**Kick-off: horizontal flow wrapping machine**

Small bakeries, sweet makers and soap packers still wrap by hand or pay for lines that they can't fill. We want an entry-level flow wrapper: items are laid in by hand, and printed film is formed round them, sealed along its length and at both ends, and cut into single packs.

**Output:** 200 packs a minute on 100 mm bags, and 150 on the longest. Bags are 75 to 170 mm long.

**Items:** 30 to 90 mm wide and up to 35 mm high, width plus height at most 95 mm.

**Film:** heat-sealing, printed with register marks, 30 to 60 microns, up to 250 mm wide, on 76 mm cores, in reels up to 12 kg. Reels are changed from the operator's side.

**Site:** dry food rooms with crumbs and sugar dust. Surfaces that touch product must wipe clean and not rust. Supply is one 220 V single-phase socket, 16 A.

**Size:** within 4.2 m long, 0.8 m wide and 1.7 m high; at most 600 kg. Items are loaded standing, at 750 to 950 mm.

**Use:** bag length is reset without removing covers. After a jam the operator restarts without retiming the machine.

**Safety:** interlocked guards, an emergency stop, and safety distances to ISO 13857 at every opening.

**Business:** 300 machines a year, at a works cost under €6,500. 

**Making it:** we are a general machine builder with turning, milling, grinding, sheet-metal work, welding and painting. Regular suppliers cover castings, forgings, mouldings, rubber, extrusions, springs, gears, heat treatment, plating, drives and controls.

---

### What the pack rate asks of film and drives

200 bags of 100 mm need 20 m/min of film; 150 bags of 170 mm need 25.5 m/min. The film shaft turns at 137 rpm and draws 251 mm a turn, so it gives 34 m/min. A separate main shaft makes one turn a pack, up to 230 a minute. Its worm box is 7.5:1, so 200 packs need 1,500 rpm from the motor, about 54 Hz.

Film and product need separate drives, because the bag length changes and the print must be held in register. Two inverter motors, 0.75 and 0.37 kW, do this. An encoder counts the film, a sensor reads the marks, and the controller trims the film motor.

### One lug for each cut

A lug chain pushes the items. Sixteen links of 12.7 mm give a lug pitch of 203.2 mm, longer than any bag, and a 16-tooth sprocket moves one lug a turn. A 20-tooth sprocket would give 254 mm and run a quarter faster, with eight open places along the same deck where 203.2 mm gives ten. Hand loading needs the places, so 16 teeth win.

The head sprocket lies 32.5 mm lower than the tail sprocket, beyond a hump of 400 mm radius. Each pusher sinks behind its item before it swings round. The 23 pushers a machine make 6,900 a year, enough for a simple acetal mould.

### Jaws that keep pace with every bag length

End seals are made by rotating crimpers, which must match the film's speed at the seal. With two crimpers on each shaft at 50 mm radius, one pack takes half a turn, or 157 mm. Bags of 75 to 170 mm therefore need 0.48 to 1.08 times the mean jaw speed.

A third drive, a servo, would do this, but the cost target rules it out. One crimper a shaft would double the path to 314 mm, turn the shafts twice as fast and need ratios down to 0.24. I choose two crimpers and a mechanical eccentric: a slotted arm drives a 45 mm crank from an offset axis. At the seal the ratio is (45 − offset)/45. Offsets from −9 to 26 mm give 1.2 to 0.42, or bags of 188 to 66 mm.

The arm's bearings hang on a slotted bridge. Its four bolts are reached through holes in the rear cover, where a peg and scale show the setting.

### Pressing, heating and cutting

The upper jaw rides in sliding blocks under two springs. Each is compressed 11 mm at 61 N/mm, so the pair presses with 1,340 N, or 13 N per mm of the widest bag's 105 mm seal. The closed crimpers leave 0.04 mm, so two plies of 30 micron film already lift the jaw onto its springs. It can rise 2.5 mm over a trapped item.

The crimpers are hard-chromed C45, with a 300 W cartridge in each. Knives in the upper pair cut against anvils in the lower. The rear bearings locate the jaw shafts, and the hot shafts slide in the front ones. A handwheel moves the whole head from −7 to +10 mm, to put the seam at half the item's height.

### Pulling and welding the long seam

Both film edges run down through a slot in the deck. Two pairs of 80 mm wheels grip them: cold wheels pull, then hot wheels weld. The wheels draw 251.2 mm a turn. The feed roller, 54.4 mm across and geared 19:13, pays out 249.8 mm. That 0.6% keeps the film taut over the former.

### The reel hangs on one wall

The reel and chains could sit between two frames, but then a reel change means lifting 12 kg in from above. I overhang the reel from a 12 mm wall instead. At 150 N and 142 mm, the 25 mm spindle seat sees 21 N m, or 14 MPa. Four of the six drive chains run behind the walls, under screwed covers.

A separate control cabinet, 170 mm deep, would take the width to about 840 mm, over the limit. The controls go on the column and the switchgear behind the base's bearing wall.

The base is a welded S235 box: 3 mm shell, 8 mm floor, 10 mm top and 12 mm bearing wall. A 12 mm shell would add about 70 kg, which takes the 555 kg estimate over the mass limit. Decks, tracks and beams that meet product or crumbs are 304 stainless.

### Jams

Two ball-detent clutches on the main shaft drop in again at only one angle, so the timing survives. The lug clutch slips at 10 N m, which is 307 N at the chain's 32.5 mm radius. The jaw clutch slips at 18 N m. On the shortest setting the eccentric and the 15:30 chain turn that into 18 × 45/19 × 2 = 85 N m at the jaws.

### Making 300 a year

This volume suits laser cutting, folding and welding for frames and covers, with no large press tools. Plates get their bores in one holding where alignment matters. Shafts are turned from C45 bar. The swing arms of the fin wheels are iron castings, 600 a year. Gears are hobbed after rim and bore are turned together.

Motors, worm boxes, clutches, 08B chain, sprockets, bearings, heaters, slip rings and controls are bought in, which serves the cost target.

### Order of assembly

Weld and coat the base, then fit feet, gearboxes and motors. Build the sealing bed on a bench and bolt it down. Add the column, eccentric and infeed, then the jaw head, also bench-built. Fit the electrics, decks, hoods and discharge, then former, film rollers and reel. Thread the remaining chains and close the covers. Last, align the crimpers and set the knives hot.

### Check against the brief

The model doesn't yet show the changes named below: it still has the shorter discharge, and has no dust filters on the base's air slots, power-factor correction, guard locks, hood, tunnel or close guards at the nips.

- **Output:** the drives meet it: 230 a minute on 100 mm bags, about 200 on 170 mm. Seal quality at speed is to be tested.
- **Bag length:** met, 66 to 188 mm.
- **Item width:** met for 30 to 90 mm. The decks open from 26 to 108 mm and the former from 32 to 114 mm.
- **Width plus height:** met. 250 mm film less two 20 mm fins leaves 210 mm round the item, so 105 mm for the 95 mm asked.
- **Item height:** with the jaws open, a 35 mm item clears the upper shaft by 7.5 mm. Tall items in the shortest bags are to be tested against the turning crimpers.
- **Film:** met for width, core and reel. The rollers are 276 mm wide for 250 mm film, the cones suit 76 mm cores, and the spindle's 150 N covers the 118 N of a 12 kg reel, which slides off toward the operator. Sealing from 30 to 60 microns is to be tested.
- **Clean surfaces:** met, with stainless and acetal at the items, and PTFE and a PU belt under the packs. Sugar dust can still reach the inverters through the open 5 mm air slots in the base's rear cover: these need filters before release, and the cooling through them is to be worked out.
- **Supply:** 15.5 A of 16 A by rated power, but missed at full load: at a power factor of 0.7, usual for small inverters, their 7.6 A become 10.9 A and the sum 18.8 A. Before release they need active power-factor correction to at least 0.95, which a choke can't reach; it adds cost, and its room beside the inverters is to be checked. The inverters' real current, with their power factor and while both drives speed up, is to be tested.
- **Size:** met, within 4.2 × 0.8 × 1.7 m: 3,770 mm long, or about 4.0 m with the longer discharge, about 700 mm over the door and cable gland, and 1,450 mm high, or about 1,490 mm with a 12 kg reel 250 mm wide and 1,530 mm with one 140 mm wide.
- **Mass:** 500 kg nominal. A sum by groups gives about 555 kg, without the hood, the tunnel and the longer discharge; to be weighed with them. The 600 kg limit leaves 45 kg for all additions, and isn't shown to be kept until their mass is worked out.
- **Loading height:** met, 820 mm, between 750 and 950 mm.
- **Bag length reset with covers on:** met. The eccentric and the pushers' timing are both set through the rear cover.
- **Restart after a jam:** provided for by the clutches, to be tested.
- **Interlocks and stop:** fitted. Lid, front panel and stop button act on both channels of a safety relay, which cuts the power to drives and heaters. It does so through a single contactor; whether that reaches the level ISO 13849-1 asks must be worked out before release, and a second one added in series if not. How long the jaws then run on is to be tested. If they still turn when a hand can reach them, each guard that opens toward them needs, before release, a lock that holds it until they stand still.
- **ISO 13857:** missed. The inlet mouth is 124 × 44 mm and only 212 mm before the crimpers, where an opening of that size asks 850 mm. The outlet is open too, and the nip of the film rollers has no guard. Before release, an interlocked hood over the film rollers and the bed, and a tunnel over a discharge made 230 mm longer, must keep every opening at its safety distance, with inlet and outlet 850 mm from the crimpers; the nips of film rollers and fin wheels lie nearer the inlet and need close guards of their own. That makes the machine about 4.0 m long, still within the limit, leaves nine of the ten loading places, and adds mass and cost to be worked out.
- **Cost:** not costed; a sum against the €6,500, with the additions above, is needed before release. The eccentric, inverter motors and standard drive parts serve it.

Two more trade-offs: the carriers that bear packs through the jaws must come off for items over 24 mm high, and the handwheel must come off its screw before the jaws' lid can be lifted.

design.py (build123d, millimetres) builds the pieces and their assembly, and ends with product, the parts list, where each made piece names the folder of its shop programs. Its other words: bodies: what moves as one, the first standing still; joins: how the copies of a body hold; joints: a tree, each at 0 in the pose drawn; stops: copies that meet at the end of a range; loops: pins that close a linkage; couples: gears, screws, belts and cables; followers: pushed along until they touch; springs: their two ends; order: each copy with the way it comes from, and how far; show: about six seconds of the product at work; yearly: how many are made in a year; spec: the ratings, loads, sizes and flows of such a product; drives: what moves each axis; tools: tool points with their payload; harnesses: wires and cables with their ends, holds and runs, cut to length. Part 1 of 10:

FILE: design.py
"""Horizontal rotary flow wrapper for film to 250 wide.

x runs with the product from the base's left face, y = 0 is the product's centre line, z = 0 the floor.
Frame plates and covers have that datum as their origin; turned and repeated pieces have their own, with the axis along z.
"""
import math
from contextlib import contextmanager
from itertools import accumulate
from types import SimpleNamespace

from build123d import *


# ---------------------------------------------------------------- Main sizes
SIDES = (-1, 1)  # operator's side, rear
BASE_LENGTH, BASE_HALF, BASE_BOTTOM, BASE_TOP, BASE_RADIUS = 1070, 335, 95, 660, 10
BEAM_HALF, BEAM_TOP, TABLE = 155, 818, 820  # infeed, sealing bed and discharge share one section
INFEED_START, DISCHARGE_END = -2280, 1490
WALL_FRONT, WALL_BACK, FRAME_BACK = 165, 177, 185  # film wall and bearing wall; the column's frame lies behind
WALL_LEFT, WALL_RIGHT, COLUMN_RIGHT, BOX_BOTTOM, TOP = -170, 257, 690, 1050, 1450
HEAD_X, HEAD_HALF_LENGTH, HEAD_HALF, HEAD_TOP, HEAD_THROAT = 818, 112, 320, 1055, 122
HEAD_LEFT, HEAD_RIGHT = HEAD_X - HEAD_HALF_LENGTH, HEAD_X + HEAD_HALF_LENGTH

# Axes along y, as (x, z)
PITCH, ROLLER, TOOTH_WIDTH, SPROCKET_LENGTH = 12.7, 8.51, 7.2, 28  # ISO 606 chain 08B-1
LUG_TEETH, LUGS = 16, 23  # one turn of the head sprocket is one lug
PIN_GROOVE = (4, 1.6)  # diameter and width, in the pins that carry a lug
LUG_HEAD, LUG_TAIL_Z = (115, 740), 772.5  # the head lies low, so that the pushers sink behind the item before they swing
HUMP_X, HUMP_RADIUS = -76, 400  # where both runs of the lug chain bend down toward it
JAW_RADIUS, JAW_Z = 50, 780  # two crimpers a shaft, the seam 10 above the table
MAIN = (590, 230)
CRANK, CRANK_RADIUS, ECCENTRICITY = (560, JAW_Z), 45, 16  # set for bags 100 long
OFFSET_RANGE = (-9, 26)  # bags 190 to 65 long
SLOTTED = (CRANK[0] + ECCENTRICITY, JAW_Z)
CROSS = (470, 300)
REEL, TRACKING, FEED, ENTRY = (-96, 1352), (52, 1174), (150, 1139), (-86, 1002)
BELT_DRIVE = (1084.5, 700)

# Chain planes and teeth
LUG_Y, BELT_CHAIN_Y, NEAR_CHAIN_Y, INFEED_CHAIN_Y, FAR_CHAIN_Y, FIN_CHAIN_X = 13, 122, 215.6, 254, 290.4, 400
MAIN_TEETH, CRANK_TEETH, JAW_TEETH, FIN_TEETH, CROSS_TEETH, ROLLER_TEETH = 19, 15, 30, 15, 19, 13

SIGNAL_CABLE, HEATER_CABLE, MOTOR_CABLE = 4.8, 5.7, 8.5

STEEL, SHEET, STAINLESS, SHAFTING, ALUMINIUM = "mild steel S235", "steel DC01", "stainless steel 304", "steel C45", "aluminium 6061-T6"
TURNING_STEEL, TURNING_STAINLESS, GEAR_STEEL = "free-cutting steel 11SMnPb30", "stainless steel 303", "alloy steel 42CrMo4"
WHITE, BLUE, RED, BRUSHED, BLACKENED, ZINC = "#e9e7e1 paint", "#2569bb paint", "#c9202b paint", "stainless steel 304", "blackened steel", "zinc steel"

COARSE = {3: 0.5, 4: 0.7, 5: 0.8, 6: 1, 8: 1.25, 10: 1.5, 12: 1.75, 16: 2, 20: 2.5}  # ISO 261
TAP_DRILL = {3: 2.5, 4: 3.3, 5: 4.2, 6: 5, 8: 6.8, 10: 8.5, 12: 10.2, 16: 14, 20: 17.5}  # ISO 2306
CLEAR = {3: 3.4, 4: 4.5, 5: 5.5, 6: 6.6, 8: 9, 10: 11}  # ISO 273 medium
KEYS = {15: (5, 5, 3, 2.3, 16), 18: (6, 6, 3.5, 2.8, 20), 20: (6, 6, 3.5, 2.8, 20), 25: (8, 7, 4, 3.3, 20)}  # DIN 6885: width, height, depth in shaft, in hub, length
PRESS = 0.012  # m5, the interference of a bearing's ring
SMALL_SEAT = 12.01  # m5, under a bearing 6001
SLIP = 0.02  # g6, off a shaft under a keyed hub
SLIDING = 0.03  # F8, over a reamed hole that slides on bright bar h9
SHAFT_CLIPS = {10: (1, 9.6, 1.1, 3.3, 1.8), 12: (1, 11.5, 1.1, 3.3, 1.8), 15: (1, 14.3, 1.1, 3.6, 2.2), 16: (1, 15.2, 1.1, 3.7, 2.2), 20: (1.2, 19, 1.3, 4, 2.6), 25: (1.2, 23.9, 1.3, 4.4, 3)}  # DIN 471: thickness, groove, its width, lug, back
BORE_CLIPS = {52: (2, 55, 2.15, 6.7, 4.7)}  # DIN 472, likewise
CLINCH = {4: (5.4, 7.9), 5: (6.4, 8.7)}  # self-clinching nuts: shank, body
COUNTERSINK = {4: 9, 5: 11.2, 6: 13.5, 8: 18}  # for ISO 10642
BEARINGS = {6001: (12, 28, 8), 6002: (15, 32, 9), 6004: (20, 42, 12), 6205: (25, 52, 15)}  # ISO 15
BEARING_SEATS = {number: outside - PRESS for number, (_, outside, _) in BEARINGS.items()}  # M7

# ---------------------------------------------------------------- Features
# Across an axis a place is (u, v): X: (y, z); Y: (x, z); Z: (x, y).
CUT = Mode.SUBTRACT
RIGHT, LEFT, REAR, FRONT, UP, DOWN = (1, 0, 0), (-1, 0, 0), (0, 1, 0), (0, -1, 0), (0, 0, 1), (0, 0, -1)
ALONG = {"X": RIGHT, "Y": REAR, "Z": UP}
CENTRE = [(0, 0)]


def point(axis, at, place):
    u, v = place
    return {"X": (at, u, v), "Y": (u, at, v), "Z": (u, v, at)}[axis]


def across(axis, at):
    return {"X": Plane.YZ.offset(at), "Y": Plane.XZ.offset(-at), "Z": Plane.XY.offset(at)}[axis]


def polar(radius, angle, centre=(0, 0)):
    return centre[0] + radius * math.cos(math.radians(angle)), centre[1] + radius * math.sin(math.radians(angle))


def ring(circle, count, start=0, centre=(0, 0)):
    return [polar(circle / 2, start + 360 * k / count, centre) for k in range(count)]


def grid(us, vs):
    return [(u, v) for u in us for v in vs]


def spaced(count, pitch, middle=0):
    return [middle + pitch * (k - (count - 1) / 2) for k in range(count)]


def oblong(u0, u1, v0, v1, radius=0):
    return [(u0, v0, radius), (u1, v0, radius), (u1, v1, radius), (u0, v1, radius)]


def outline(corners):
    """A sketch through corners (u, v) or (u, v, radius)."""
    spots, stops = [Vector(c[0], c[1]) for c in corners], []
    for k, (here, corner) in enumerate(zip(spots, corners)):
        radius = corner[2] if len(corner) > 2 else 0
        back, on_ = (spots[k - 1] - here).normalized(), (spots[(k + 1) % len(spots)] - here).normalized()
        half = math.radians(back.get_angle(on_)) / 2
        stops.append((here + back * radius / math.tan(half), here + (back + on_).normalized() * (radius / math.sin(half) - radius), here + on_ * radius / math.tan(half)) if radius else (here,))
    with BuildSketch(mode=Mode.PRIVATE) as sketch:
        with BuildLine():
            for before, stop in zip(stops[-1:] + stops, stops):
                if (stop[0] - before[-1]).length > 1e-6:
                    Line(before[-1], stop[0])
                if len(stop) > 1:
                    ThreePointArc(*stop)
        make_face()
    return sketch.sketch


def prism(axis, start, end, corners, mode=Mode.ADD):
    """Extrudes an outline, or a sketch, along an axis."""
    start, end = sorted((start, end))
    extrude(across(axis, start) * (outline(corners) if isinstance(corners, list) else corners), end - start, ALONG[axis], mode=mode)


def block(x0, x1, y0, y1, z0, z1, mode=Mode.ADD):
    with Locations(((x0 + x1) / 2, (y0 + y1) / 2, (z0 + z1) / 2)):
        Box(abs(x1 - x0), abs(y1 - y0), abs(z1 - z0), mode=mode)


def boss(axis, start, end, diameter, places=CENTRE, mode=Mode.ADD):
    with Locations(*[on(point(axis, (start + end) / 2, p), ALONG[axis]) for p in places]):
        Cylinder(diameter / 2, abs(end - start), mode=mode)


def drill(axis, start, end, diameter, places=CENTRE):
    boss(axis, start, end, diameter, places, CUT)


def tap(axis, start, end, diameter, places=CENTRE):
    """A blind thread from the face at start, its core drilled three pitches deeper."""
    drill(axis, start, end, diameter, places)
    drill(axis, start, end + math.copysign(3 * COARSE[diameter], end - start), TAP_DRILL[diameter], places)


def countersunk(axis, start, end, diameter, mouth, places=CENTRE):
    """A hole that opens at 90 degrees to mouth, in the face at start."""
    drill(axis, start, end, diameter, places)
    with Locations(*[on(point(axis, start, p), point(axis, math.copysign(1, end - start), (0, 0))) for p in places]):
        Cone(mouth / 2, diameter / 2, (mouth - diameter) / 2, align=(Align.CENTER, Align.CENTER, Align.MIN), mode=CUT)


def bearing_seat(axis, start, end, number, places=CENTRE):
    """The bore for an outer ring, with a lead-in at start."""
    countersunk(axis, start, end, BEARING_SEATS[number], BEARING_SEATS[number] + 1, places)


def slot(axis, start, end, width, first, last, mode=CUT):
    """A slot with round ends, from centre to centre."""
    with BuildSketch(mode=Mode.PRIVATE) as sketch:
        SlotCenterPoint(((first[0] + last[0]) / 2, (first[1] + last[1]) / 2), last, width)
    prism(axis, start, end, sketch.sketch, mode)


def hexagon(start, end, flats, mode=Mode.ADD):
    prism("Z", start, end, ring(flats / math.cos(math.pi / 6), 6), mode)


def turned(profile, mode=Mode.ADD):
    """Revolves corners (radius, z) about z."""
    revolve(Plane.XZ * outline(profile), Axis.Z, mode=mode)


def stepped(start, *steps, bore=0, edge=0.5):
    """A turned piece along z from start, in steps (diameter, to z), with both ends chamfered."""
    corners, z = [], start
    for diameter, end in steps:
        corners, z = corners + [(diameter / 2, z), (diameter / 2, end)], end
    (first, _), (last, _) = corners[0], corners[-1]
    turned([(bore / 2, start), (first - edge, start), (first, start + edge), *corners[1:-1], (last, z - edge), (last - edge, z), (bore / 2, z)])


def groove(start, end, inner, outer):
    turned(oblong(inner / 2, outer / 2, *sorted((start, end))), CUT)


def shaft_groove(diameter, start, way=1):
    """For a circlip that lies against what ends at start."""
    groove(start, start + way * SHAFT_CLIPS[diameter][2], SHAFT_CLIPS[diameter][1], diameter + 1)


def bore_groove(diameter, start, way=1):
    groove(start, start + way * BORE_CLIPS[diameter][2], diameter - 1, BORE_CLIPS[diameter][1])


def thread_relief(diameter, shoulder, way):
    """The run-out between a shoulder and the outside thread that leaves it this way."""
    groove(shoulder, shoulder + way * math.ceil(1.5 * COARSE[diameter]), round(diameter - 1.3 * COARSE[diameter], 1), diameter + 1)


def sheet_section(thickness, line, radius=None):
    """The corners of bent sheet. line is one face, and the metal lies to its left; a third number is a bend's own inside radius."""
    spots = [Vector(c[0], c[1]) for c in line]
    lefts = [(b - a).normalized().rotate(Axis.Z, 90) for a, b in zip(spots, spots[1:])]
    face, other = [], []
    for corner, here, before, after in zip(line, spots, lefts[:1] + lefts, lefts + lefts[-1:]):
        inside, turn = corner[2] if len(corner) > 2 else radius or thickness, before.cross(after).Z
        there = here + (before + after) * thickness / (1 + before.dot(after))
        radii = (0, 0) if abs(turn) < 1e-9 else (inside + thickness, inside) if turn > 0 else (inside, inside + thickness)
        face.append((here.X, here.Y, radii[0]))
        other.append((there.X, there.Y, radii[1]))
    return face + other[::-1]


def folded(axis, start, end, thickness, line, radius=None):
    """Sheet with its bends along an axis."""
    prism(axis, start, end, sheet_section(thickness, line, radius))


def key_seats(diameter, *middles):
    """Closed seats on the +x side of a shaft."""
    width, _, depth, _, length = KEYS[diameter]
    for z in middles:
        slot("X", diameter / 2 - depth, diameter / 2, width, (0, z - (length - width) / 2), (0, z + (length - width) / 2))


def keyway(diameter, start, end):
    width, _, _, depth, _ = KEYS[diameter]
    block(0, diameter / 2 + depth, -width / 2, width / 2, start, end, CUT)


def keyed_bore(diameter, start, end, screw_at, hub):
    """A bore with its keyway at +x, and an M5 set screw at +y."""
    drill("Z", start, end, diameter)
    keyway(diameter, start, end)
    drill("Y", 0, hub / 2 + 1, 5, [(0, screw_at)])


def tooth_flank(module, teeth, backlash, heights=(-1.25, 0, 1)):
    """Points (radius, half the tooth's angle) of a 20 degree involute, so many modules over the pitch circle, or on the base circle."""
    pitch, pressure = module * teeth / 2, math.radians(20)
    base = pitch * math.cos(pressure)
    involute = lambda r: math.tan(math.acos(base / r)) - math.acos(base / r)
    return [(r, math.degrees((math.pi * module / 2 - backlash) / (2 * pitch) + involute(pitch) - involute(r))) for r in (max(base, pitch + k * module) for k in heights)]


def spur_outline(module, teeth):
    """Its teeth lie so that two like gears mesh with their keyways in line."""
    flank, step, root = tooth_flank(module, teeth, BACKLASH, (-1.25, -0.4, 0, 0.5, 1)), 360 / teeth, module * (teeth / 2 - 1.25)
    foot = flank[0][1] + math.degrees(0.55 * (flank[0][0] - root) / root)  # the fillet that the hob leaves
    with BuildSketch(mode=Mode.PRIVATE) as sketch:
        with BuildLine():
            for middle in [(k + (0 if teeth % 2 else 0.25)) * step for k in range(teeth)]:
                for s in SIDES:
                    side = [polar(r, middle + s * half) for r, half in flank]
                    ThreePointArc(*side[:3])
                    ThreePointArc(*side[2:])
                    if flank[0][0] > root:
                        TangentArc(side[0], polar(root, middle + s * foot), tangent=-Vector(side[0]))
                Line(*[polar(flank[-1][0], middle + s * flank[-1][1]) for s in SIDES])
                Line(polar(root, middle + foot), polar(root, middle + step - foot))
        make_face()
    return sketch.sketch


def spans(wheels, offset=0):
    """The straight runs from wheel to wheel, each (u, v, radius); a negative radius is passed anticlockwise."""
    runs = []
    for (u0, v0, r0), (u1, v1, r1) in zip(wheels, wheels[1:]):
        angle = math.degrees(math.atan2(v1 - v0, u1 - u0) + math.acos((r0 - r1) / math.hypot(u1 - u0, v1 - v0)))
        runs.append((Vector(polar(r0 + offset, angle, (u0, v0))), Vector(polar(r1 + offset, angle, (u1, v1)))))
    return runs


def band(wheels, thickness, endless):
    """The section of a belt or web that is led round wheels."""
    faces = []
    for offset in (thickness, 0):
        runs = spans(wheels + wheels[:1] if endless else wheels, offset)
        arcs = [Edge.make_tangent_arc(b, b - a, c) for (a, b), (c, _) in zip(runs, runs[1:] + runs[:1] if endless else runs[1:])]
        faces.append(([Edge.make_line(a, b) for a, b in runs] + arcs, runs[0][0], runs[-1][1]))
    (outer, a, b), (inner, c, d) = faces
    return Face(Wire(outer), [Wire(inner)]) if endless else Face(Wire(outer + inner + [Edge.make_line(a, c), Edge.make_line(b, d)]))


# ---------------------------------------------------------------- Parts list and fitting list
PIECES, PLACES, BODIES, JOINS, STEPS = {}, {}, {"frame": []}, [], [[]]


def made(name, material, finish, **more):
    PIECES[name] = {"folder": name.lower().replace(" ", "_"), "material": material, "finish": finish, **more}


def bought(name, sold_as, material, finish, grams, **more):
    PIECES[name] = {"bought": sold_as, "material": material, "finish": finish, "grams": grams, **more}


def thread(diameter, start, end, male=False, pitch=None):
    return {"male": male, "d": diameter, "pitch": pitch or COARSE[diameter], "from": start, "to": end}


def on(at, z=UP, x=None):
    """The place of a piece whose own z, and x, point these ways."""
    return Location(Plane(at, x or (RIGHT if abs(Vector(z).Z) > 0.99 else UP if abs(Vector(z).Z) < 1e-9 else REAR), z))


def seats(way, at, places, x=None):
    """Places on a face that looks this way."""
    axis = "XYZ"[[abs(c) for c in way].index(1)]
    return [on(point(axis, at, p), way, x) for p in places]


def way_of(place, local=UP):
    return tuple(round(c, 6) + 0.0 for c in (place * Pos(*local)).position - place.position)


def spot(place, local):
    return tuple(round(c, 2) + 0.0 for c in (place * Pos(*local)).position)


def place_of(copy):
    name, number = copy.rsplit("-", 1)
    return PLACES[name][int(number) - 1]


def enter(name, place, body):
    PLACES.setdefault(name, []).append(place)
    BODIES.setdefault(body, []).append(copy := f"{name}-{len(PLACES[name])}")
    return copy


def fit(names, places=Location(), way=None, travel=None, body="frame", join=None, **how):
    """Fits copies, in the order of assembly. They come along their own z unless a way is given. join: (kind, copy, ...).
    Several names are the parts of one unit, which go in together; body may then be one for each."""
    names, places = [names] if isinstance(names, str) else names, places if isinstance(places, list) else [places]
    steps, entered = {}, []
    for k, place in enumerate(places):
        copies_ = [enter(name, place, b) for name, b in zip(names, [body] * len(names) if isinstance(body, str) else body)]
        steps.setdefault((way or way_of(place), k * (len(names) > 1)), []).extend(copies_)
        JOINS.extend([copies_[0], other, join[0]] for other in (join or ())[1:])
        entered += copies_
    for (source, _), put in steps.items():
        STEPS[-1].append({"put": put, **(how if "in_place" in how or "path" in how else {"from": source, "travel": travel or 400, **how})})
    return entered[0] if len(entered) == 1 else entered


@contextmanager
def bench(name, way=UP, travel=900, **how):
    """What is fitted inside is built aside, and then goes on as one."""
    STEPS.append([])
    yield
    steps = STEPS.pop()
    STEPS[-1] += [{"group": name, "steps": steps}, {"put": ["@" + name], **(how or {"from": way, "travel": travel})}]


def copies(name, piece):
    return [place * piece for place in PLACES[name]]


# ---------------------------------------------------------------- Standard parts
STANDARDS = {"Cap screw": "ISO4762", "Button screw": "ISO7380", "Bolt": "ISO4017", "Set screw": "ISO4026", "Countersunk screw": "ISO10642"}
FLATS = {4: 7, 5: 8, 6: 10, 8: 13, 10: 16, 16: 24, 20: 30}


def screws(kind, diameter, length, places, body="frame", travel=None, **how):
    PIECES[name := f"{kind} M{diameter}x{length}"] = {"bought": f"{STANDARDS[kind]} M{diameter}x{length}", "finish": BRUSHED}
    return fit(name, places, travel=travel or length + 2, body=body, **how)


def nuts(diameter, places, body="frame", travel=12, **how):
    PIECES[name := f"Nut M{diameter}"] = {"bought": f"ISO4032 M{diameter}", "finish": BRUSHED}
    return fit(name, places, travel=travel, body=body, **how)


def washers(diameter, places, body="frame", **how):
    PIECES[name := f"Washer M{diameter}"] = {"bought": f"ISO7089 M{diameter}", "finish": BRUSHED}
    return fit(name, places, travel=5, body=body, **how)


def clinch_nuts(diameter, places, sheet, **how):
    PIECES[name := f"Clinch nut M{diameter}"] = {"bought": f"CLINCH M{diameter}", "finish": BRUSHED}
    return fit(name, places, travel=4, join=("press", sheet), **how)


def circlip(diameter, place, seat, body="frame", travel=120):
    """It lies from its place along z, and comes from that side."""
    kind, standard, sizes = ("Bore", 472, BORE_CLIPS) if diameter in BORE_CLIPS else ("Shaft", 471, SHAFT_CLIPS)
    thickness, floor, width, _, back = sizes[diameter]
    bought(name := f"{kind} circlip {diameter}", f"{kind.lower()} circlip DIN {standard} {diameter} x {thickness}, groove {floor} x {width}", "spring steel", BLACKENED, round(0.023 * floor * back * thickness, 1), flexible=True)
    return fit(name, place, travel=travel, body=body, join=("snap", seat))


def bearing(number, place, housing, housing_body, shaft=None, shaft_body="frame", travel=None):
    """A sealed ball bearing, pressed in against its own z. Where no shaft is named, the shaft slides in it."""
    for part in ("outer", "inner"):
        PIECES[f"Bearing {number} {part}"] = {"bought": f"BEARING {number}"}
    outer, inner = fit([f"Bearing {number} outer", f"Bearing {number} inner"], place, travel=travel or BEARINGS[number][2] + 3, body=[housing_body, shaft_body])
    JOINS.extend([race, seat, "press"] for race, seat in ((outer, housing), (inner, shaft)) if seat)


def key(diameter, place, body):
    width, height, depth, _, length = KEYS[diameter]
    bought(name := f"Key {width}x{height}x{length}", f"parallel key DIN 6885 A {width} x {height} x {length}", SHAFTING, "steel", round(width * height * length * 0.0073, 1))
    fit(name, place * Pos(diameter / 2 - depth, 0, 0), way_of(place, RIGHT), 6, body)


def hub(name, place, bore, key_at, screw_at, body, local=UP, travel=60, **how):
    """Key, and hub with its set screw started. The hub comes on from its own side local; one that has a path waits there for its shaft and key."""
    if not how:
        key(bore, place * Pos(0, 0, key_at), body)
    with bench(f"{name.lower()} {len(PLACES.get(name, ())) + 1}", way_of(place, local), travel, **how):
        copy = fit(name, place, body=body)
        screws("Set screw", 5, 6, place * on((0, bore / 2 + 6, screw_at), REAR), body, 30)
    return copy


def make_cap_screw(diameter, length):
    head, socket = {3: (5.5, 2.5), 4: (7, 3), 5: (8.5, 4), 6: (10, 5), 8: (13, 6)}[diameter]
    with BuildPart() as screw:
        stepped(-length, (diameter, 0), (head, diameter))
        hexagon(0.45 * diameter, diameter, socket, CUT)
    return screw.part


def make_button_screw(diameter, length):
    head, height, socket = {4: (7.6, 2.2, 2.5), 5: (9.5, 2.75, 3), 6: (10.5, 3.3, 4), 8: (14, 4.4, 5)}[diameter]
    with BuildPart() as screw:
        turned([(0, -length), (diameter / 2 - 0.5, -length), (diameter / 2, 0.5 - length), (diameter / 2, 0), (head / 2, 0), (head / 2, 0.55 * height, 0.7 * height), (0.65 * socket, height), (0, height)])
        hexagon(0.3 * height, height, socket, CUT)
    return screw.part


def make_bolt(diameter, length):
    with BuildPart() as bolt:
        stepped(-length, (diameter, 1))
        hexagon(0, {5: 3.5, 6: 4, 8: 5.3, 10: 6.4}[diameter], FLATS[diameter])
    return bolt.part


def make_set_screw(diameter, length):
    with BuildPart() as screw:
        stepped(-length, (diameter, 0))
        hexagon(-diameter / 2, 0, diameter / 2, CUT)
    return screw.part


def make_countersunk_screw(diameter, length):
    head = 2.24 * diameter
    with BuildPart() as screw:
        turned([(0, -length), (diameter / 2 - 0.5, -length), (diameter / 2, 0.5 - length), (diameter / 2, (diameter - head) / 2), (head / 2, 0), (0, 0)])
        hexagon(-0.45 * diameter, 0, {4: 2.5, 5: 3, 6: 4, 8: 5}[diameter], CUT)
    return screw.part


def make_clinch_nut(diameter):
    shank, body = CLINCH[diameter]
    with BuildPart() as nut:
        stepped(-0.9, (shank, 0), (body, 2), bore=diameter, edge=0.1)
    return nut.part


def circlip_ring(sizes, side):
    """Sprung into its groove, with the gap at -y; side is 1 on a shaft and -1 in a bore."""
    thickness, floor, _, lug, back = sizes
    reach = floor / 2 + side * lug / 2
    eyes = [(s * lug, -math.sqrt(reach**2 - lug**2)) for s in SIDES]
    with BuildPart() as part:
        with BuildSketch():
            rims = [((0, side * 0.2 * back), floor / 2 + side * 0.8 * back), ((0, 0), floor / 2)]
            for (centre, radius), mode in zip(rims[::side], (Mode.ADD, CUT)):
                with Locations(centre):
                    Circle(radius, mode=mode)
            Rectangle(2 * lug, floor, align=(Align.CENTER, Align.MAX), mode=CUT)
            with Locations(*eyes):
                Circle(0.48 * lug)
                Circle(0.22 * lug, mode=CUT)
        extrude(amount=thickness)
    return part.part


def make_shaft_circlip(diameter):
    return circlip_ring(SHAFT_CLIPS[diameter], 1)


def make_bore_circlip(diameter):
    return circlip_ring(BORE_CLIPS[diameter], -1)


bought("Grease nipple", "grease nipple M6, DIN 71412 A, straight", "steel", ZINC, 3, threads=[thread(6, (0, 0, 0), (0, 0, -5.5), male=True)])
GREASE_NIPPLE_D = 6  # thread, major diameter
GREASE_NIPPLE_DEEP = 5.5  # length of the thread
GREASE_NIPPLE_AF = 7  # hexagon, across flats
GREASE_NIPPLE_BODY = 3  # height of the hexagon
GREASE_NIPPLE_ANGLE = 0  # the head's lean from the thread's axis
GREASE_NIPPLE_Z = 3  # height at which the head's axis leaves the thread's
GREASE_NIPPLE_OUT = 0  # along the head's axis to its foot
GREASE_NIPPLE_HEAD = 6.5  # diameter of the head's bead, which the coupler grips


def make_grease_nipple():
    lean = math.radians(GREASE_NIPPLE_ANGLE)
    along = (math.sin(lean), 0, math.cos(lean))
    with BuildPart() as nipple:
        Cylinder(GREASE_NIPPLE_D / 2, GREASE_NIPPLE_DEEP, align=(Align.CENTER, Align.CENTER, Align.MAX))
        chamfer(nipple.edges().group_by(Axis.Z)[0], 0.6)
        with BuildSketch():
            RegularPolygon(GREASE_NIPPLE_AF / 2, 6, major_radius=False, rotation=30)  # a flat faces +x
        extrude(amount=GREASE_NIPPLE_BODY)
        with BuildSketch(Plane(origin=(0, 0, GREASE_NIPPLE_Z), x_dir=(along[2], 0, -along[0]), z_dir=(0, -1, 0))):  # half the head
            f = GREASE_NIPPLE_OUT
            Polygon((0, 0), (3, 0), (3, f), (2.45, f + 1.4), (2.45, f + 2.8), (GREASE_NIPPLE_HEAD / 2, f + 3.8), (GREASE_NIPPLE_HEAD / 2, f + 4.9), (1.6, f + 7.5), (0, f + 7.5), align=None)
        revolve(axis=Axis((0, 0, GREASE_NIPPLE_Z), along))
        with Locations(Plane(origin=(0, 0, GREASE_NIPPLE_Z), x_dir=(along[2], 0, -along[0]), z_dir=along).offset(GREASE_NIPPLE_OUT + 7.5)):
            Cylinder(1, 1, mode=Mode.SUBTRACT)
            with Locations((0, 0, -0.9)):
                Sphere(0.9)  # the ball that closes it
        with Locations((0, 0, -GREASE_NIPPLE_DEEP)):
            Cylinder(1.25, GREASE_NIPPLE_DEEP + GREASE_NIPPLE_Z, align=(Align.CENTER, Align.CENTER, Align.MIN), mode=Mode.SUBTRACT)
    return nipple.part


bought("Shim ring", "shim ring DIN 988 12 x 18 x 1", STAINLESS, BRUSHED, 1.1)


def make_shim_ring():
    with BuildPart() as shim:
        stepped(0, (18, 1), bore=12.1, edge=0.1)
    return shim.part


NUT_HEIGHT = {4: 3.2, 5: 4.7, 6: 5.2, 8: 6.8, 10: 8.4, 16: 14.8, 20: 18}  # ISO 4032


def make_nut(diameter):
    height = NUT_HEIGHT[diameter]
    with BuildPart() as nut:
        hexagon(0, height, FLATS[diameter])
        drill("Z", 0, height, diameter)
    return nut.part


WASHER = 1.6  # thickness, M6 and M8


def make_washer(diameter):
    with BuildPart() as washer:
        boss("Z", 0, WASHER, 2 * diameter)
        drill("Z", 0, WASHER, diameter + 0.4)
    return washer.part


bought("Toothed washer", "toothed lock washer DIN 6797 A 6.4", "spring steel", "zinc steel", 0.3)
TOOTHED_WASHER = 0.7  # thickness, its teeth pressed flat


def make_toothed_washer():
    with BuildPart() as washer:
        with BuildSketch():
            Circle(5.5)
            Circle(3.2, mode=Mode.SUBTRACT)
            with PolarLocations(5.5, 8):
                Rectangle(2.4, 1.8, mode=Mode.SUBTRACT)
        extrude(amount=TOOTHED_WASHER)
    return washer.part


def make_key(width, height, length):
    with BuildPart() as part:
        slot("X", 0, height, width, (0, (width - length) / 2), (0, (length - width) / 2), Mode.ADD)
    return part.part


def make_bearing(number, inner):
    """The seals, which lie a little below the rings' faces, are drawn with the outer ring."""
    bore, outside, width = BEARINGS[number]
    between = bore + 0.32 * (outside - bore)
    with BuildPart() as race:
        stepped(0, (between if inner else outside, width), bore=bore if inner else between + 0.1, edge=0.3)
        for start in () if inner else (0, width - 0.4):
            drill("Z", start, start + 0.4, bore + 0.75 * (outside - bore))
    return race.part


def pitch_radius(teeth):
    return PITCH / 2 / math.sin(math.pi / teeth)


def sprocket_collar(teeth):
    return min(4 * teeth - 15, 60)


def sprocket(teeth, bore, place, body, local=UP, travel=60, **how):
    bought(name := f"Sprocket {teeth}T bore {bore}", f"sprocket 08B-1, {teeth} teeth, bore {bore}, keyway {KEYS[bore][0]}", SHAFTING, BLACKENED, round(1.3 * teeth**2, -1),
           threads=[thread(5, (0, bore / 2, 15), (0, sprocket_collar(teeth) / 2, 15))])
    return hub(name, place, bore, 10, 15, body, local, travel, **how)


def sprocket_plate(teeth):
    radius, step, seat = pitch_radius(teeth), 360 / teeth, 0.505 * ROLLER + 0.05
    flank = [polar(seat, 118, (radius, 0)), polar(radius + 0.3, 0.362 * step), polar(radius + 2.6, 0.412 * step)]
    with BuildSketch(mode=Mode.PRIVATE) as sketch:
        with BuildLine():
            for k in range(teeth):
                before, after = ([Vector(u, s * v).rotate(Axis.Z, k * step) for u, v in flank] for s in SIDES)
                ThreePointArc(*before)
                ThreePointArc(before[0], polar(radius - seat, k * step), after[0])
                ThreePointArc(*after)
                Line(after[2], before[2].rotate(Axis.Z, step))
        make_face()
    prism("Z", -TOOTH_WIDTH / 2, TOOTH_WIDTH / 2, sketch.sketch)


def make_sprocket(teeth, bore):
    with BuildPart() as wheel:
        sprocket_plate(teeth)
        stepped(0, (sprocket_collar(teeth), SPROCKET_LENGTH - TOOTH_WIDTH / 2))
        keyed_bore(bore, -TOOTH_WIDTH, SPROCKET_LENGTH, 15, sprocket_collar(teeth))
    return wheel.part


def wheel(centre, teeth):
    return (*centre, pitch_radius(teeth))


def chain_legs(wheels):
    """Each straight run of a chain with the wrap that follows it: the run's ends, the wheel's centre, degrees a link, and the pitches in run and wrap."""
    runs = spans(wheels + wheels[:1])
    for (a, b), (c, _), (u, v, radius) in zip(runs, runs[1:] + runs[:1], wheels[1:] + wheels[:1]):
        step = -2 * math.degrees(math.asin(PITCH / 2 / radius))
        turn = math.degrees(math.atan2(c.Y - v, c.X - u) - math.atan2(b.Y - v, b.X - u))
        yield a, b, Vector(u, v), step, (b - a).length / PITCH, turn / step % abs(360 / step)


def chain_length(wheels):
    return sum(run + wrap for *_, run, wrap in chain_legs(wheels))


def taut(first, second, radius, idler_at):
    """Two wheels with an idler between them, moved along idler_at(0 to 1) until an even number of links is taut."""
    count, low, high = 2 * math.ceil(chain_length([first, second]) / 2), 0, 1
    for _ in range(24):
        middle = (low + high) / 2
        wheels = [first, (*idler_at(middle), -radius), second]
        low, high = (middle, high) if chain_length(wheels) < count else (low, middle)
    return wheels


def chain_links(wheels):
    """Each link's place in the chain's plane."""
    pins, done = [], 0
    for a, b, centre, step, run, wrap in chain_legs(wheels):
        while (s := len(pins) - done) < run + wrap - 0.01:
            pins.append(a + (b - a) * s / run if s < run else centre + (b - centre).rotate(Axis.Z, (s - run) * step))
        done += run + wrap
    return [Location((p + q) / 2, (0, 0, math.degrees(math.atan2(q.Y - p.Y, q.X - p.X)))) for p, q in zip(pins, pins[1:] + pins[:1])]


def chain(name, axis, at, sold_as="roller chain"):
    count = round(chain_length(CHAINS[name]))
    bought(f"{name} chain", f"{sold_as} 08B-1, simplex, {count} pitches", "steel", "grey steel", round(8.9 * count))
    return fit(f"{name} chain", Location(across(axis, at)), in_place="threaded")


CHAIN_PIN, CHAIN_PLATE = 4.45, 11.8


def make_chain(name, long_pins=()):
    """An endless chain; the outer links listed in long_pins carry pushers."""
    places, pins = chain_links(CHAINS[name]), [(s * PITCH / 2, 0) for s in SIDES]
    with BuildPart() as inner:
        for s in SIDES:
            slot("Z", s * 3.875, s * 5.65, CHAIN_PLATE, *pins, Mode.ADD)
        boss("Z", -3.875, 3.875, ROLLER, pins)
        drill("Z", -6, 6, CHAIN_PIN + 0.08, pins)
    with BuildPart() as outer:
        for s in SIDES:
            slot("Z", s * 5.7, s * 7.25, CHAIN_PLATE - 1, *pins, Mode.ADD)
        boss("Z", -8.5, 8.5, CHAIN_PIN, pins)
    with BuildPart() as carrier:
        add(outer.part)
        boss("Z", 0, LUG_Y + 4, PIN_GROOVE[0], pins)
        for s, end in zip(SIDES, (0, LUG_Y + 4)):
            boss("Z", LUG_Y + s * PIN_GROOVE[1] / 2, end, CHAIN_PIN, pins)
    links = [link.part.solid() for link in (inner, outer, carrier)]
    return Part(Compound([links[2 if k in long_pins else k % 2].moved(place) for k, place in enumerate(places)]).wrapped)


MITRE_MODULE, MITRE_TEETH, MITRE_BACK, MITRE_BORE = 2.5, 20, 45, 15
bought("Mitre gear", "mitre gear module 2.5, 20 teeth, case-hardened, 30 N m, bore 15, keyway 5", "case-hardening steel 16MnCr5", BLACKENED, 220, threads=[thread(5, (0, MITRE_BORE / 2, 38), (0, 18, 38))])


def make_mitre_gear():
    """The cones' apex is the origin."""
    cone, step, toe = MITRE_MODULE * MITRE_TEETH / math.sqrt(2), 360 / MITRE_TEETH, 0.72
    flank = tooth_flank(MITRE_MODULE, MITRE_TEETH * math.sqrt(2), 0.15)
    root = cone - 1.25 * MITRE_MODULE
    heel = (root / math.sqrt(2), (2 * cone - root) / math.sqrt(2))
    with BuildPart() as tooth:
        for size in (1, toe):
            with BuildSketch(Plane((0, 0, size * cone * math.sqrt(2)), (1, 0, -1), (1, 0, 1))):  # on the back cone
                with BuildLine():
                    low, high = ([polar(size * r, s * half) for r, half in [(root - 1, flank[0][1])] + flank] for s in SIDES)
                    ThreePointArc(*low[1:])
                    Line(low[3], high[3])
                    ThreePointArc(*high[1:])
                    Polyline(high[1], high[0], low[0], low[1])
                make_face()
        loft(ruled=True)
    with BuildPart() as gear:
        turned([(0, 0.7 * heel[1]), (0.7 * heel[0], 0.7 * heel[1]), (1.01 * heel[0], 1.01 * heel[1]), (18, 32), (18, MITRE_BACK), (0, MITRE_BACK)])
        with PolarLocations(0, MITRE_TEETH, step / 4):
            add(tooth.part)
        keyed_bore(MITRE_BORE, 0, MITRE_BACK, 38, 36)
    return gear.part


def mitre_gear(apex, way, keyway, body, **how):
    return hub("Mitre gear", on(apex, way, keyway), MITRE_BORE, 34, 38, body, DOWN, 30, **how)


def lobed_knob(diameter, height, neck, lobes):
    """A moulded hand knob that stands on z = 0."""
    turned([(0, 0), (neck / 2, 0), (neck / 2 + 1, 0.5 * height), (diameter / 2, 0.55 * height, 2), (diameter / 2, height, 0.12 * height), (0.3 * diameter, height), (0.28 * diameter, height - 1.5), (0, height - 1.5)])
    drill("Z", 0, height, 2 * diameter / lobes, ring(diameter * (1 + 1.1 / lobes), lobes, 10))


def coil_spring(size):
    with BuildPart() as spring:
        boss("Z", 0, size.fitted, size.outside)
        drill("Z", 0, size.fitted, size.outside - 2 * size.wire)
    return spring.part


# ---------------------------------------------------------------- Catalogue units
def two_sizes(**table):
    return [SimpleNamespace(**{letter: pair[k] for letter, pair in table.items()}) for k in (0, 1)]


# Motors IEC 60072, frames 80 and 71, flange B14
MAIN_MOTOR, FILM_MOTOR = two_sizes(
    P=(120, 105),  # flange diameter
    LA=(12, 11),  # flange thickness
    BOLTS=(100, 85),  # bolt circle M, four holes at 45 degrees
    HOLE=(6, 6),  # thread of the holes in B14, clear hole in B5
    N=(80, 70),  # spigot diameter j6
    T=(3, 2.5),  # spigot height
    NECK=(120, 105),  # diameter behind the flange
    D=(19, 14),  # shaft diameter
    E=(40, 30),  # shaft length from the flange's face
    F=(6, 5),  # key width
    GA=(21.5, 16),  # shaft's underside to the key's top
    KEY=(30, 20),  # key length
    TAP=(6, 5),  # centre thread in the shaft's end
    AC=(156, 138),  # housing diameter over the fins
    LB=(237, 213),  # length behind the flange's face
    AD=(124, 112),  # axis to the top of the terminal box
    BOX=(98, 94),  # terminal box width and length
)


MOTOR_GLAND = 26


def motor_entry(size):
    """Where the gland stands on the terminal box."""
    return on((size.BOX / 2, (size.AD + size.AC / 2) / 2 - 4, -0.19 * size.AC - size.LA - 0.62 * size.BOX), RIGHT)


def make_motor_housing(size):
    front, back = -0.19 * size.AC - size.LA, -size.LB + 0.4 * size.AC  # the finned part
    with BuildPart() as housing:
        with BuildSketch(Plane.XY.offset(front)):
            Circle(size.AC * 0.44)
            with PolarLocations(size.AC * 0.45, 36):
                Rectangle(size.AC * 0.1, size.AC * 0.018)
            Circle(size.AC / 2, mode=Mode.INTERSECT)
        extrude(amount=back - front)
        with Locations((0, 0, front)):
            Cylinder(size.AC * 0.48, size.AC * 0.12, align=(Align.CENTER, Align.CENTER, Align.MAX))  # front shield
            Cylinder(size.NECK / 2, -front, align=(Align.CENTER, Align.CENTER, Align.MIN))
        with Locations((0, 0, -size.LA / 2)):
            Cylinder(size.P / 2, size.LA)
        with Locations((0, 0, size.T / 2)):
            Cylinder(size.N / 2, size.T)
        with PolarLocations(size.BOLTS / 2, 4, 45):
            Cylinder(size.HOLE / 2, 2 * size.LA, mode=Mode.SUBTRACT)
        with Locations((0, size.AD - 1, front - size.BOX * 0.62)):
            Box(size.BOX, size.AD - size.AC * 0.4, size.BOX, align=(Align.CENTER, Align.MAX, Align.CENTER))  # terminal box
        with Locations((0, size.AD - 4, front - size.BOX * 0.62)):
            Box(size.BOX + 4, 8, size.BOX + 4)  # its lid
            with GridLocations(size.BOX - 10, 0.1, 2, 1):
                with Locations((0, 4, size.BOX / 2 - 5), (0, 4, 5 - size.BOX / 2)):
                    Box(6, 2, 6, mode=Mode.SUBTRACT)  # screws, sunk
        with BuildSketch(Plane(motor_entry(size))):
            RegularPolygon(12, 6, major_radius=False)
        extrude(amount=0.7 * MOTOR_GLAND)
        with Locations(motor_entry(size)):
            Cone(11.5, 8, MOTOR_GLAND, align=(Align.CENTER, Align.CENTER, Align.MIN))  # cable gland
        Cylinder(size.D / 2 + 0.1, 3 * size.LB, mode=Mode.SUBTRACT)
    return housing.part


def make_motor_cowl(size):
    with BuildPart() as cowl:
        with Locations((0, 0, -size.LB)):
            Cylinder(size.AC / 2, size.AC * 0.4, align=(Align.CENTER, Align.CENTER, Align.MIN))
        fillet(cowl.edges().group_by(Axis.Z)[0], size.AC * 0.05)
        with Locations((0, 0, 3 - size.LB)):
            Cylinder(size.AC * 0.47, size.AC, align=(Align.CENTER, Align.CENTER, Align.MIN), mode=Mode.SUBTRACT)
        with BuildSketch(Plane.XY.offset(-size.LB)):
            for k in (0.36, 0.3, 0.24, 0.18, 0.12):
                Circle(size.AC * (k + 0.018))
                Circle(size.AC * (k - 0.018), mode=Mode.SUBTRACT)
            with PolarLocations(0, 3):
                Rectangle(size.AC, size.AC * 0.04, mode=Mode.SUBTRACT)  # spokes
        extrude(amount=4, mode=Mode.SUBTRACT)  # air grille
    return cowl.part


def make_motor_shaft(size):
    with BuildPart() as shaft:
        with Locations((0, 0, size.E)):
            Cylinder(size.D / 2, size.E + size.LB - 0.1 * size.AC, align=(Align.CENTER, Align.CENTER, Align.MAX))
        chamfer(shaft.edges().group_by(Axis.Z)[-1], size.D * 0.05)
        with Locations((0, size.GA - size.D / 2, size.E / 2)):
            Box(size.F, size.D / 2, size.KEY, align=(Align.CENTER, Align.MAX, Align.CENTER))  # key
        with Locations((0, 0, size.E)):
            Cylinder(size.TAP / 2, 4 * size.TAP, mode=Mode.SUBTRACT)
        with Locations((0, 0, -size.LB + 0.2 * size.AC)):
            Cylinder(size.AC * 0.1, size.AC * 0.16)  # fan
            with PolarLocations(size.AC * 0.22, 7):
                Box(size.AC * 0.28, 3, size.AC * 0.16)
    return shaft.part


bought("Main motor housing", "IEC induction motor 80 B14, 0.75 kW, 1400 rpm, 230/400 V", "aluminium", "grey paint", 8360, threads=[thread(MAIN_MOTOR.HOLE, (x, y, 0), (x, y, -MAIN_MOTOR.LA)) for x, y in ring(MAIN_MOTOR.BOLTS, 4, 45)])
bought("Main motor cowl", "IEC induction motor 80 B14, 0.75 kW, 1400 rpm, 230/400 V", "mild steel", "black paint", 285)
bought("Main motor shaft", "IEC induction motor 80 B14, 0.75 kW, 1400 rpm, 230/400 V", "steel C45", "steel", 855, threads=[thread(6, (0.0, 0.0, 40.0), (0.0, 0.0, 28.0), male=False, pitch=1)])
bought("Film motor housing", "IEC induction motor 71 B14, 0.37 kW, 1370 rpm, 230/400 V", "aluminium", "grey paint", 5280, threads=[thread(FILM_MOTOR.HOLE, (x, y, 0), (x, y, -FILM_MOTOR.LA)) for x, y in ring(FILM_MOTOR.BOLTS, 4, 45)])
bought("Film motor cowl", "IEC induction motor 71 B14, 0.37 kW, 1370 rpm, 230/400 V", "mild steel", "black paint", 180)
bought("Film motor shaft", "IEC induction motor 71 B14, 0.37 kW, 1370 rpm, 230/400 V", "steel C45", "steel", 540, threads=[thread(5, (0.0, 0.0, 30.0), (0.0, 0.0, 20.0), male=False, pitch=0.8)])

# Worm gearboxes 050 and 040
MAIN_GEARBOX, FILM_GEARBOX = two_sizes(
    A=(50, 40),  # centre distance
    H=(60, 50),  # output axis above the feet
    TOP=(144, 121.5),  # height of the case
    E=(120, 100),  # case length along x
    C=(80, 70),  # foot holes apart along x
    C1=(70, 60),  # foot holes apart along y
    K=(8.5, 6.5),  # foot holes
    FOOT=(7, 6.5),  # foot thickness
    W=(85, 71),  # case width along y at the feet
    HUB=(92, 78),  # length of the hollow shaft
    D=(25, 18),  # hollow shaft's bore H7
    F=(8, 6),  # its keyway's width
    T=(28.3, 20.8),  # bore's far side to the keyway's floor
    N=(70, 60),  # side spigot h8
    PCD=(85, 75),  # side holes' circle, four at 45 degrees
    ST=(8, 6),  # side holes' thread
    G=(80, 70),  # output axis to the motor flange's face
    MP=(120, 105),  # motor flange diameter
    MB=(100, 85),  # motor's bolt circle
    MH=(6.6, 6.6),  # holes for the motor's screws
    MN=(80, 70),  # recess for the motor's spigot
    MD=(19, 14),  # bore for the motor's shaft
    ME=(40, 30),  # its depth
    MF=(6, 5),  # its keyway's width
    MT=(12.3, 9.3),  # axis to that keyway's floor
)


def make_gearbox_housing(size):
    low, side, worm = (Align.CENTER, Align.CENTER, Align.MIN), size.HUB / 2 - 5, size.H + size.A
    with BuildPart() as housing:
        Box(size.E, size.C1 - 2.6 * size.K, size.TOP, align=low)
        with Locations((0, 0, 0), (0, 0, size.TOP - size.FOOT)):
            Box(size.E, size.W, size.FOOT, align=low)  # feet, below and above
        with GridLocations(size.C, size.C1, 2, 2):
            Cylinder(size.K / 2, 3 * size.TOP, mode=Mode.SUBTRACT)
        with Locations(Location((0, 0, size.H), (90, 0, 0))):
            Cylinder(min(size.PCD / 2 - 0.7 * size.ST, size.H - size.FOOT - 1), 2 * side)
            with PolarLocations(size.PCD / 2, 4, 45):
                Cylinder(1.3 * size.ST, 2 * side)
            Cylinder(size.N / 2, size.HUB - 4)  # side spigots
        for s in (-1, 1):
            with Locations(Location((0, s * side, size.H), (90, 0, 0))):
                with PolarLocations(size.PCD / 2, 4, 45):
                    Cylinder(size.ST / 2, 3 * size.ST, mode=Mode.SUBTRACT)
        with Locations(Location((-size.G, 0, worm), (0, 90, 0))):
            Cylinder(0.75 * size.MD + 4, size.G - size.E / 2 + 2, align=low)  # neck
            Cylinder(size.MP / 2, 10, align=low)
            Cylinder(size.MN / 2, 5, align=low, mode=Mode.SUBTRACT)
            Cylinder(size.MD * 0.75 + 0.2, size.G + size.E / 2 - 6, align=low, mode=Mode.SUBTRACT)
            with PolarLocations(size.MB / 2, 4, 45):
                Cylinder(size.MH / 2, 30, mode=Mode.SUBTRACT)
        for y, z in ring(size.MB, 4, 45, (0, worm)):
            slot("X", 10 - size.G, 31.5 - size.G, 13, (y, z), (2 * y, z))  # room for the motor's bolts
        drill("X", size.E / 2 - 20.05, size.E / 2 - 9.95, 1.5 * size.MD + 6.4, [(0, worm)])  # the worm's thrust bearing
        drill("Y", -10.05, 10.05, 2 * size.A - 1.5 * size.MD, [(0, size.H)])  # the wheel's room
        with Locations(Location((0, 0, size.H), (90, 0, 0))):
            Cylinder(0.8 * size.D + 0.2, 2 * size.HUB, mode=Mode.SUBTRACT)
    return housing.part


def make_gearbox_hollow_shaft(size):
    with BuildPart() as shaft:
        with Locations(Location((0, 0, size.H), (90, 0, 0))):
            Cylinder(0.8 * size.D, size.HUB)
            Cylinder(size.A - 0.75 * size.MD - 0.5, 20)  # worm wheel
            Cylinder(size.D / 2, size.HUB, mode=Mode.SUBTRACT)
        with Locations((0, 0, size.H)):
            Box(size.F, size.HUB, size.T - size.D / 2, align=(Align.CENTER, Align.CENTER, Align.MIN), mode=Mode.SUBTRACT)
    return shaft.part


def make_gearbox_worm(size):
    with BuildPart() as worm:
        with Locations(Location((6 - size.G, 0, size.H + size.A), (0, 90, 0))):
            Cylinder(size.MD * 0.75, size.G + size.E / 2 - 12.3, align=(Align.CENTER, Align.CENTER, Align.MIN))
            Cylinder(size.MD / 2, size.ME - 5, align=(Align.CENTER, Align.CENTER, Align.MIN), mode=Mode.SUBTRACT)
            Box(size.MT, size.MF, size.ME - 5, align=(Align.MAX, Align.CENTER, Align.MIN), mode=Mode.SUBTRACT)  # keyway
        boss("X", size.E / 2 - 20, size.E / 2 - 10, 1.5 * size.MD + 6, [(0, size.H + size.A)])  # thrust bearing
    return worm.part


bought("Main gearbox housing", "worm gearbox 050, ratio 7.5, bore 25, motor 80 B14, 71 N m", "aluminium", "blue paint", 2100,
       threads=[thread(MAIN_GEARBOX.ST, (x, s * (MAIN_GEARBOX.HUB / 2 - 5), z), (x, s * (MAIN_GEARBOX.HUB / 2 - 5 - 1.5 * MAIN_GEARBOX.ST), z)) for x, z in ring(MAIN_GEARBOX.PCD, 4, 45, (0, MAIN_GEARBOX.H)) for s in SIDES])
bought("Main gearbox hollow shaft", "worm gearbox 050, ratio 7.5, bore 25, motor 80 B14, 71 N m", "cast iron and bronze", "steel", 710.0)
bought("Main gearbox worm", "worm gearbox 050, ratio 7.5, bore 25, motor 80 B14, 71 N m", "case-hardening steel", "steel", 420)
bought("Film gearbox housing", "worm gearbox 040, ratio 10, bore 18, motor 71 B14, 40 N m", "aluminium", "blue paint", 1380,
       threads=[thread(FILM_GEARBOX.ST, (x, s * (FILM_GEARBOX.HUB / 2 - 5), z), (x, s * (FILM_GEARBOX.HUB / 2 - 5 - 1.5 * FILM_GEARBOX.ST), z)) for x, z in ring(FILM_GEARBOX.PCD, 4, 45, (0, FILM_GEARBOX.H)) for s in SIDES])
bought("Film gearbox hollow shaft", "worm gearbox 040, ratio 10, bore 18, motor 71 B14, 40 N m", "cast iron and bronze", "steel", 310.0)
bought("Film gearbox worm", "worm gearbox 040, ratio 10, bore 18, motor 71 B14, 40 N m", "case-hardening steel", "steel", 276)

# Heat controller
HEAT_CONTROLLER_W = 48  # width of the front
HEAT_CONTROLLER_H = 48  # height of the front
HEAT_CONTROLLER_FRONT = 11  # how far the front stands over the panel
HEAT_CONTROLLER_BODY_W = 44.4  # width of the body
HEAT_CONTROLLER_BODY_H = 44.4  # height of the body
HEAT_CONTROLLER_DEPTH = 84  # body behind the panel's front, without the terminals
HEAT_CONTROLLER_PANEL = 2  # panel that it is drawn in; the clamp slides to fit
HEAT_CONTROLLER_ROWS = 6  # push-in terminals in a column, of two
HEAT_CONTROLLER_COLUMNS = 34  # column to column
HEAT_CONTROLLER_PITCH = 6.2  # terminal to terminal


def make_heat_controller_case():
    key = 0.15 * min(HEAT_CONTROLLER_W, HEAT_CONTROLLER_H)
    with BuildPart() as case:
        with Locations((0, 0, HEAT_CONTROLLER_FRONT / 2)):
            Box(HEAT_CONTROLLER_W, HEAT_CONTROLLER_H, HEAT_CONTROLLER_FRONT)
        chamfer(case.edges().group_by(Axis.Z)[-1], 1.5)
        with Locations((0, 0.13 * HEAT_CONTROLLER_H, HEAT_CONTROLLER_FRONT)):
            Box(0.86 * HEAT_CONTROLLER_W, 0.64 * HEAT_CONTROLLER_H, 1.2, mode=Mode.SUBTRACT)  # window
        with Locations((0, -0.35 * HEAT_CONTROLLER_H, HEAT_CONTROLLER_FRONT)):
            with GridLocations(0.21 * HEAT_CONTROLLER_W, 0, 4, 1):
                Box(1.1 * key, 0.7 * key, 1.2)  # keys: set, shift, down, up
        with Locations((0, 0, -HEAT_CONTROLLER_DEPTH / 2)):
            Box(HEAT_CONTROLLER_BODY_W, HEAT_CONTROLLER_BODY_H, HEAT_CONTROLLER_DEPTH)
        with Locations((0, 0, -HEAT_CONTROLLER_DEPTH)):
            with GridLocations(HEAT_CONTROLLER_COLUMNS, HEAT_CONTROLLER_PITCH, 2, HEAT_CONTROLLER_ROWS):
                Cylinder(1.8, 16, mode=Mode.SUBTRACT)  # wire entries
    return case.part


def make_heat_controller_clamp():
    with BuildPart() as clamp:
        with Locations((0, 0, -HEAT_CONTROLLER_PANEL - 5)):
            Box(HEAT_CONTROLLER_BODY_W + 3.4, HEAT_CONTROLLER_BODY_H + 3.4, 10)
        with Locations((0, 0, -HEAT_CONTROLLER_PANEL - 19)):
            Box(0.5 * HEAT_CONTROLLER_BODY_W, HEAT_CONTROLLER_BODY_H + 2.8, 18)  # tongues that catch on the body
        with Locations((0, 0, -HEAT_CONTROLLER_PANEL - 15)):
            Box(HEAT_CONTROLLER_BODY_W + 0.2, HEAT_CONTROLLER_BODY_H + 0.2, 40, mode=Mode.SUBTRACT)
    return clamp.part

def make_heat_controller_window():
    with BuildPart() as window:
        with Locations((0, 0.13 * HEAT_CONTROLLER_H, HEAT_CONTROLLER_FRONT - 0.3)):
            Box(0.86 * HEAT_CONTROLLER_W, 0.64 * HEAT_CONTROLLER_H, 0.6)
    return window.part


bought("Heat controller case", "PID heat controller 48 x 48, 230 V 5 W, type K input, 12 V output for a relay", "abs", "light grey plastic", 110)
bought("Heat controller clamp", "PID heat controller 48 x 48, 230 V 5 W, type K input, 12 V output for a relay", "abs", "grey plastic", 6)
bought("Heat controller window", "PID heat controller 48 x 48, 230 V 5 W, type K input, 12 V output for a relay", "acrylic", "#4a2024 plastic", 0.9)

# Emergency stop
EMERGENCY_STOP_D = 22  # threaded body in the hole
EMERGENCY_STOP_COLLAR = 29.5  # collar diameter
EMERGENCY_STOP_COLLAR_H = 11  # collar height
EMERGENCY_STOP_HEAD = 40  # mushroom head diameter
EMERGENCY_STOP_HEAD_H = 19  # head height
EMERGENCY_STOP_RISE = 39  # head's top above the panel, without a key
EMERGENCY_STOP_TRAVEL = 5  # travel to the latch
EMERGENCY_STOP_MAX_PANEL = 5  # thickest panel
EMERGENCY_STOP_NUT_H = 6  # fixing ring height
EMERGENCY_STOP_DEEP = 47  # depth behind the panel's front, without solder tabs
EMERGENCY_STOP_BLOCK_W = 10  # width of one contact block
EMERGENCY_STOP_BLOCK_L = 38  # length of the contact blocks
EMERGENCY_STOP_BLOCKS = 2  # contact blocks side by side
EMERGENCY_STOP_SCREW = 5.5  # head of a terminal screw, turned from behind


def make_emergency_stop_body():
    with BuildPart() as body:
        Cylinder(EMERGENCY_STOP_COLLAR / 2, EMERGENCY_STOP_COLLAR_H, align=(Align.CENTER, Align.CENTER, Align.MIN))
        fillet(body.edges().group_by(Axis.Z)[-1], 1.2)
        Cylinder(EMERGENCY_STOP_D / 2, EMERGENCY_STOP_MAX_PANEL + EMERGENCY_STOP_NUT_H + 2, rotation=(180, 0, 0), align=(Align.CENTER, Align.CENTER, Align.MIN))
        with Locations((0, 0, EMERGENCY_STOP_COLLAR_H)):
            Cylinder(0.41 * EMERGENCY_STOP_D + 0.15, 2 * EMERGENCY_STOP_TRAVEL + 2, mode=Mode.SUBTRACT)  # the head's stem slides here
    return body.part


def make_emergency_stop_head():
    with BuildPart() as head:
        with Locations((0, 0, EMERGENCY_STOP_RISE - EMERGENCY_STOP_HEAD_H / 2)):
            Cylinder(EMERGENCY_STOP_HEAD / 2, EMERGENCY_STOP_HEAD_H)
        fillet(head.edges().group_by(Axis.Z)[-1], 0.5 * EMERGENCY_STOP_HEAD_H)
        fillet(head.edges().group_by(Axis.Z)[0], 1.5)
        with Locations((0, 0, EMERGENCY_STOP_COLLAR_H - 0.8)):
            Cylinder(0.41 * EMERGENCY_STOP_D, EMERGENCY_STOP_RISE - EMERGENCY_STOP_COLLAR_H - 2, align=(Align.CENTER, Align.CENTER, Align.MIN))
        with BuildSketch(Plane.XY.offset(EMERGENCY_STOP_RISE)):  # arrows that show the way to turn
            for a in (0, 120, 240):
                SlotArc(CenterArc((0, 0), 0.19 * EMERGENCY_STOP_HEAD, a, 60), 0.035 * EMERGENCY_STOP_HEAD)
                with Locations(Pos(polar(0.19 * EMERGENCY_STOP_HEAD, a)) * Rot(0, 0, a + 30)):
                    RegularPolygon(0.07 * EMERGENCY_STOP_HEAD, 3)
        extrude(amount=-0.7, mode=Mode.SUBTRACT)
    return head.part


def make_emergency_stop_contacts():
    top = -EMERGENCY_STOP_MAX_PANEL - EMERGENCY_STOP_NUT_H - 2
    with BuildPart() as contacts:
        with Locations((0, 0, top - 3)):
            Box(EMERGENCY_STOP_COLLAR, EMERGENCY_STOP_COLLAR, 6)  # coupling on the body's end
        fillet(contacts.edges().filter_by(Axis.Z), 2)
        with Locations((0, 0, (top - 6 - EMERGENCY_STOP_DEEP) / 2)):
            with GridLocations(EMERGENCY_STOP_BLOCK_W, 0, EMERGENCY_STOP_BLOCKS, 1):
                Box(EMERGENCY_STOP_BLOCK_W - 0.3, EMERGENCY_STOP_BLOCK_L, EMERGENCY_STOP_DEEP + top - 6)
        with GridLocations(EMERGENCY_STOP_BLOCK_W, EMERGENCY_STOP_BLOCK_L, EMERGENCY_STOP_BLOCKS, 2):
            with Locations((0, 0, 8 - EMERGENCY_STOP_DEEP)):
                Box(4.5, 12, 4.5, mode=Mode.SUBTRACT)  # the wire goes in at the block's end
        with GridLocations(EMERGENCY_STOP_BLOCK_W, EMERGENCY_STOP_BLOCK_L - 10, EMERGENCY_STOP_BLOCKS, 2):
            with Locations((0, 0, -EMERGENCY_STOP_DEEP)):
                Cylinder(EMERGENCY_STOP_SCREW / 2 + 0.5, 6, mode=Mode.SUBTRACT)
            with Locations((0, 0, 2.2 - EMERGENCY_STOP_DEEP)):
                Cylinder(EMERGENCY_STOP_SCREW / 2, 2.4)  # terminal screw, sunk
            with Locations((0, 0, 1 - EMERGENCY_STOP_DEEP)):
                Box(EMERGENCY_STOP_SCREW, 1, 1.6, mode=Mode.SUBTRACT)
    return contacts.part
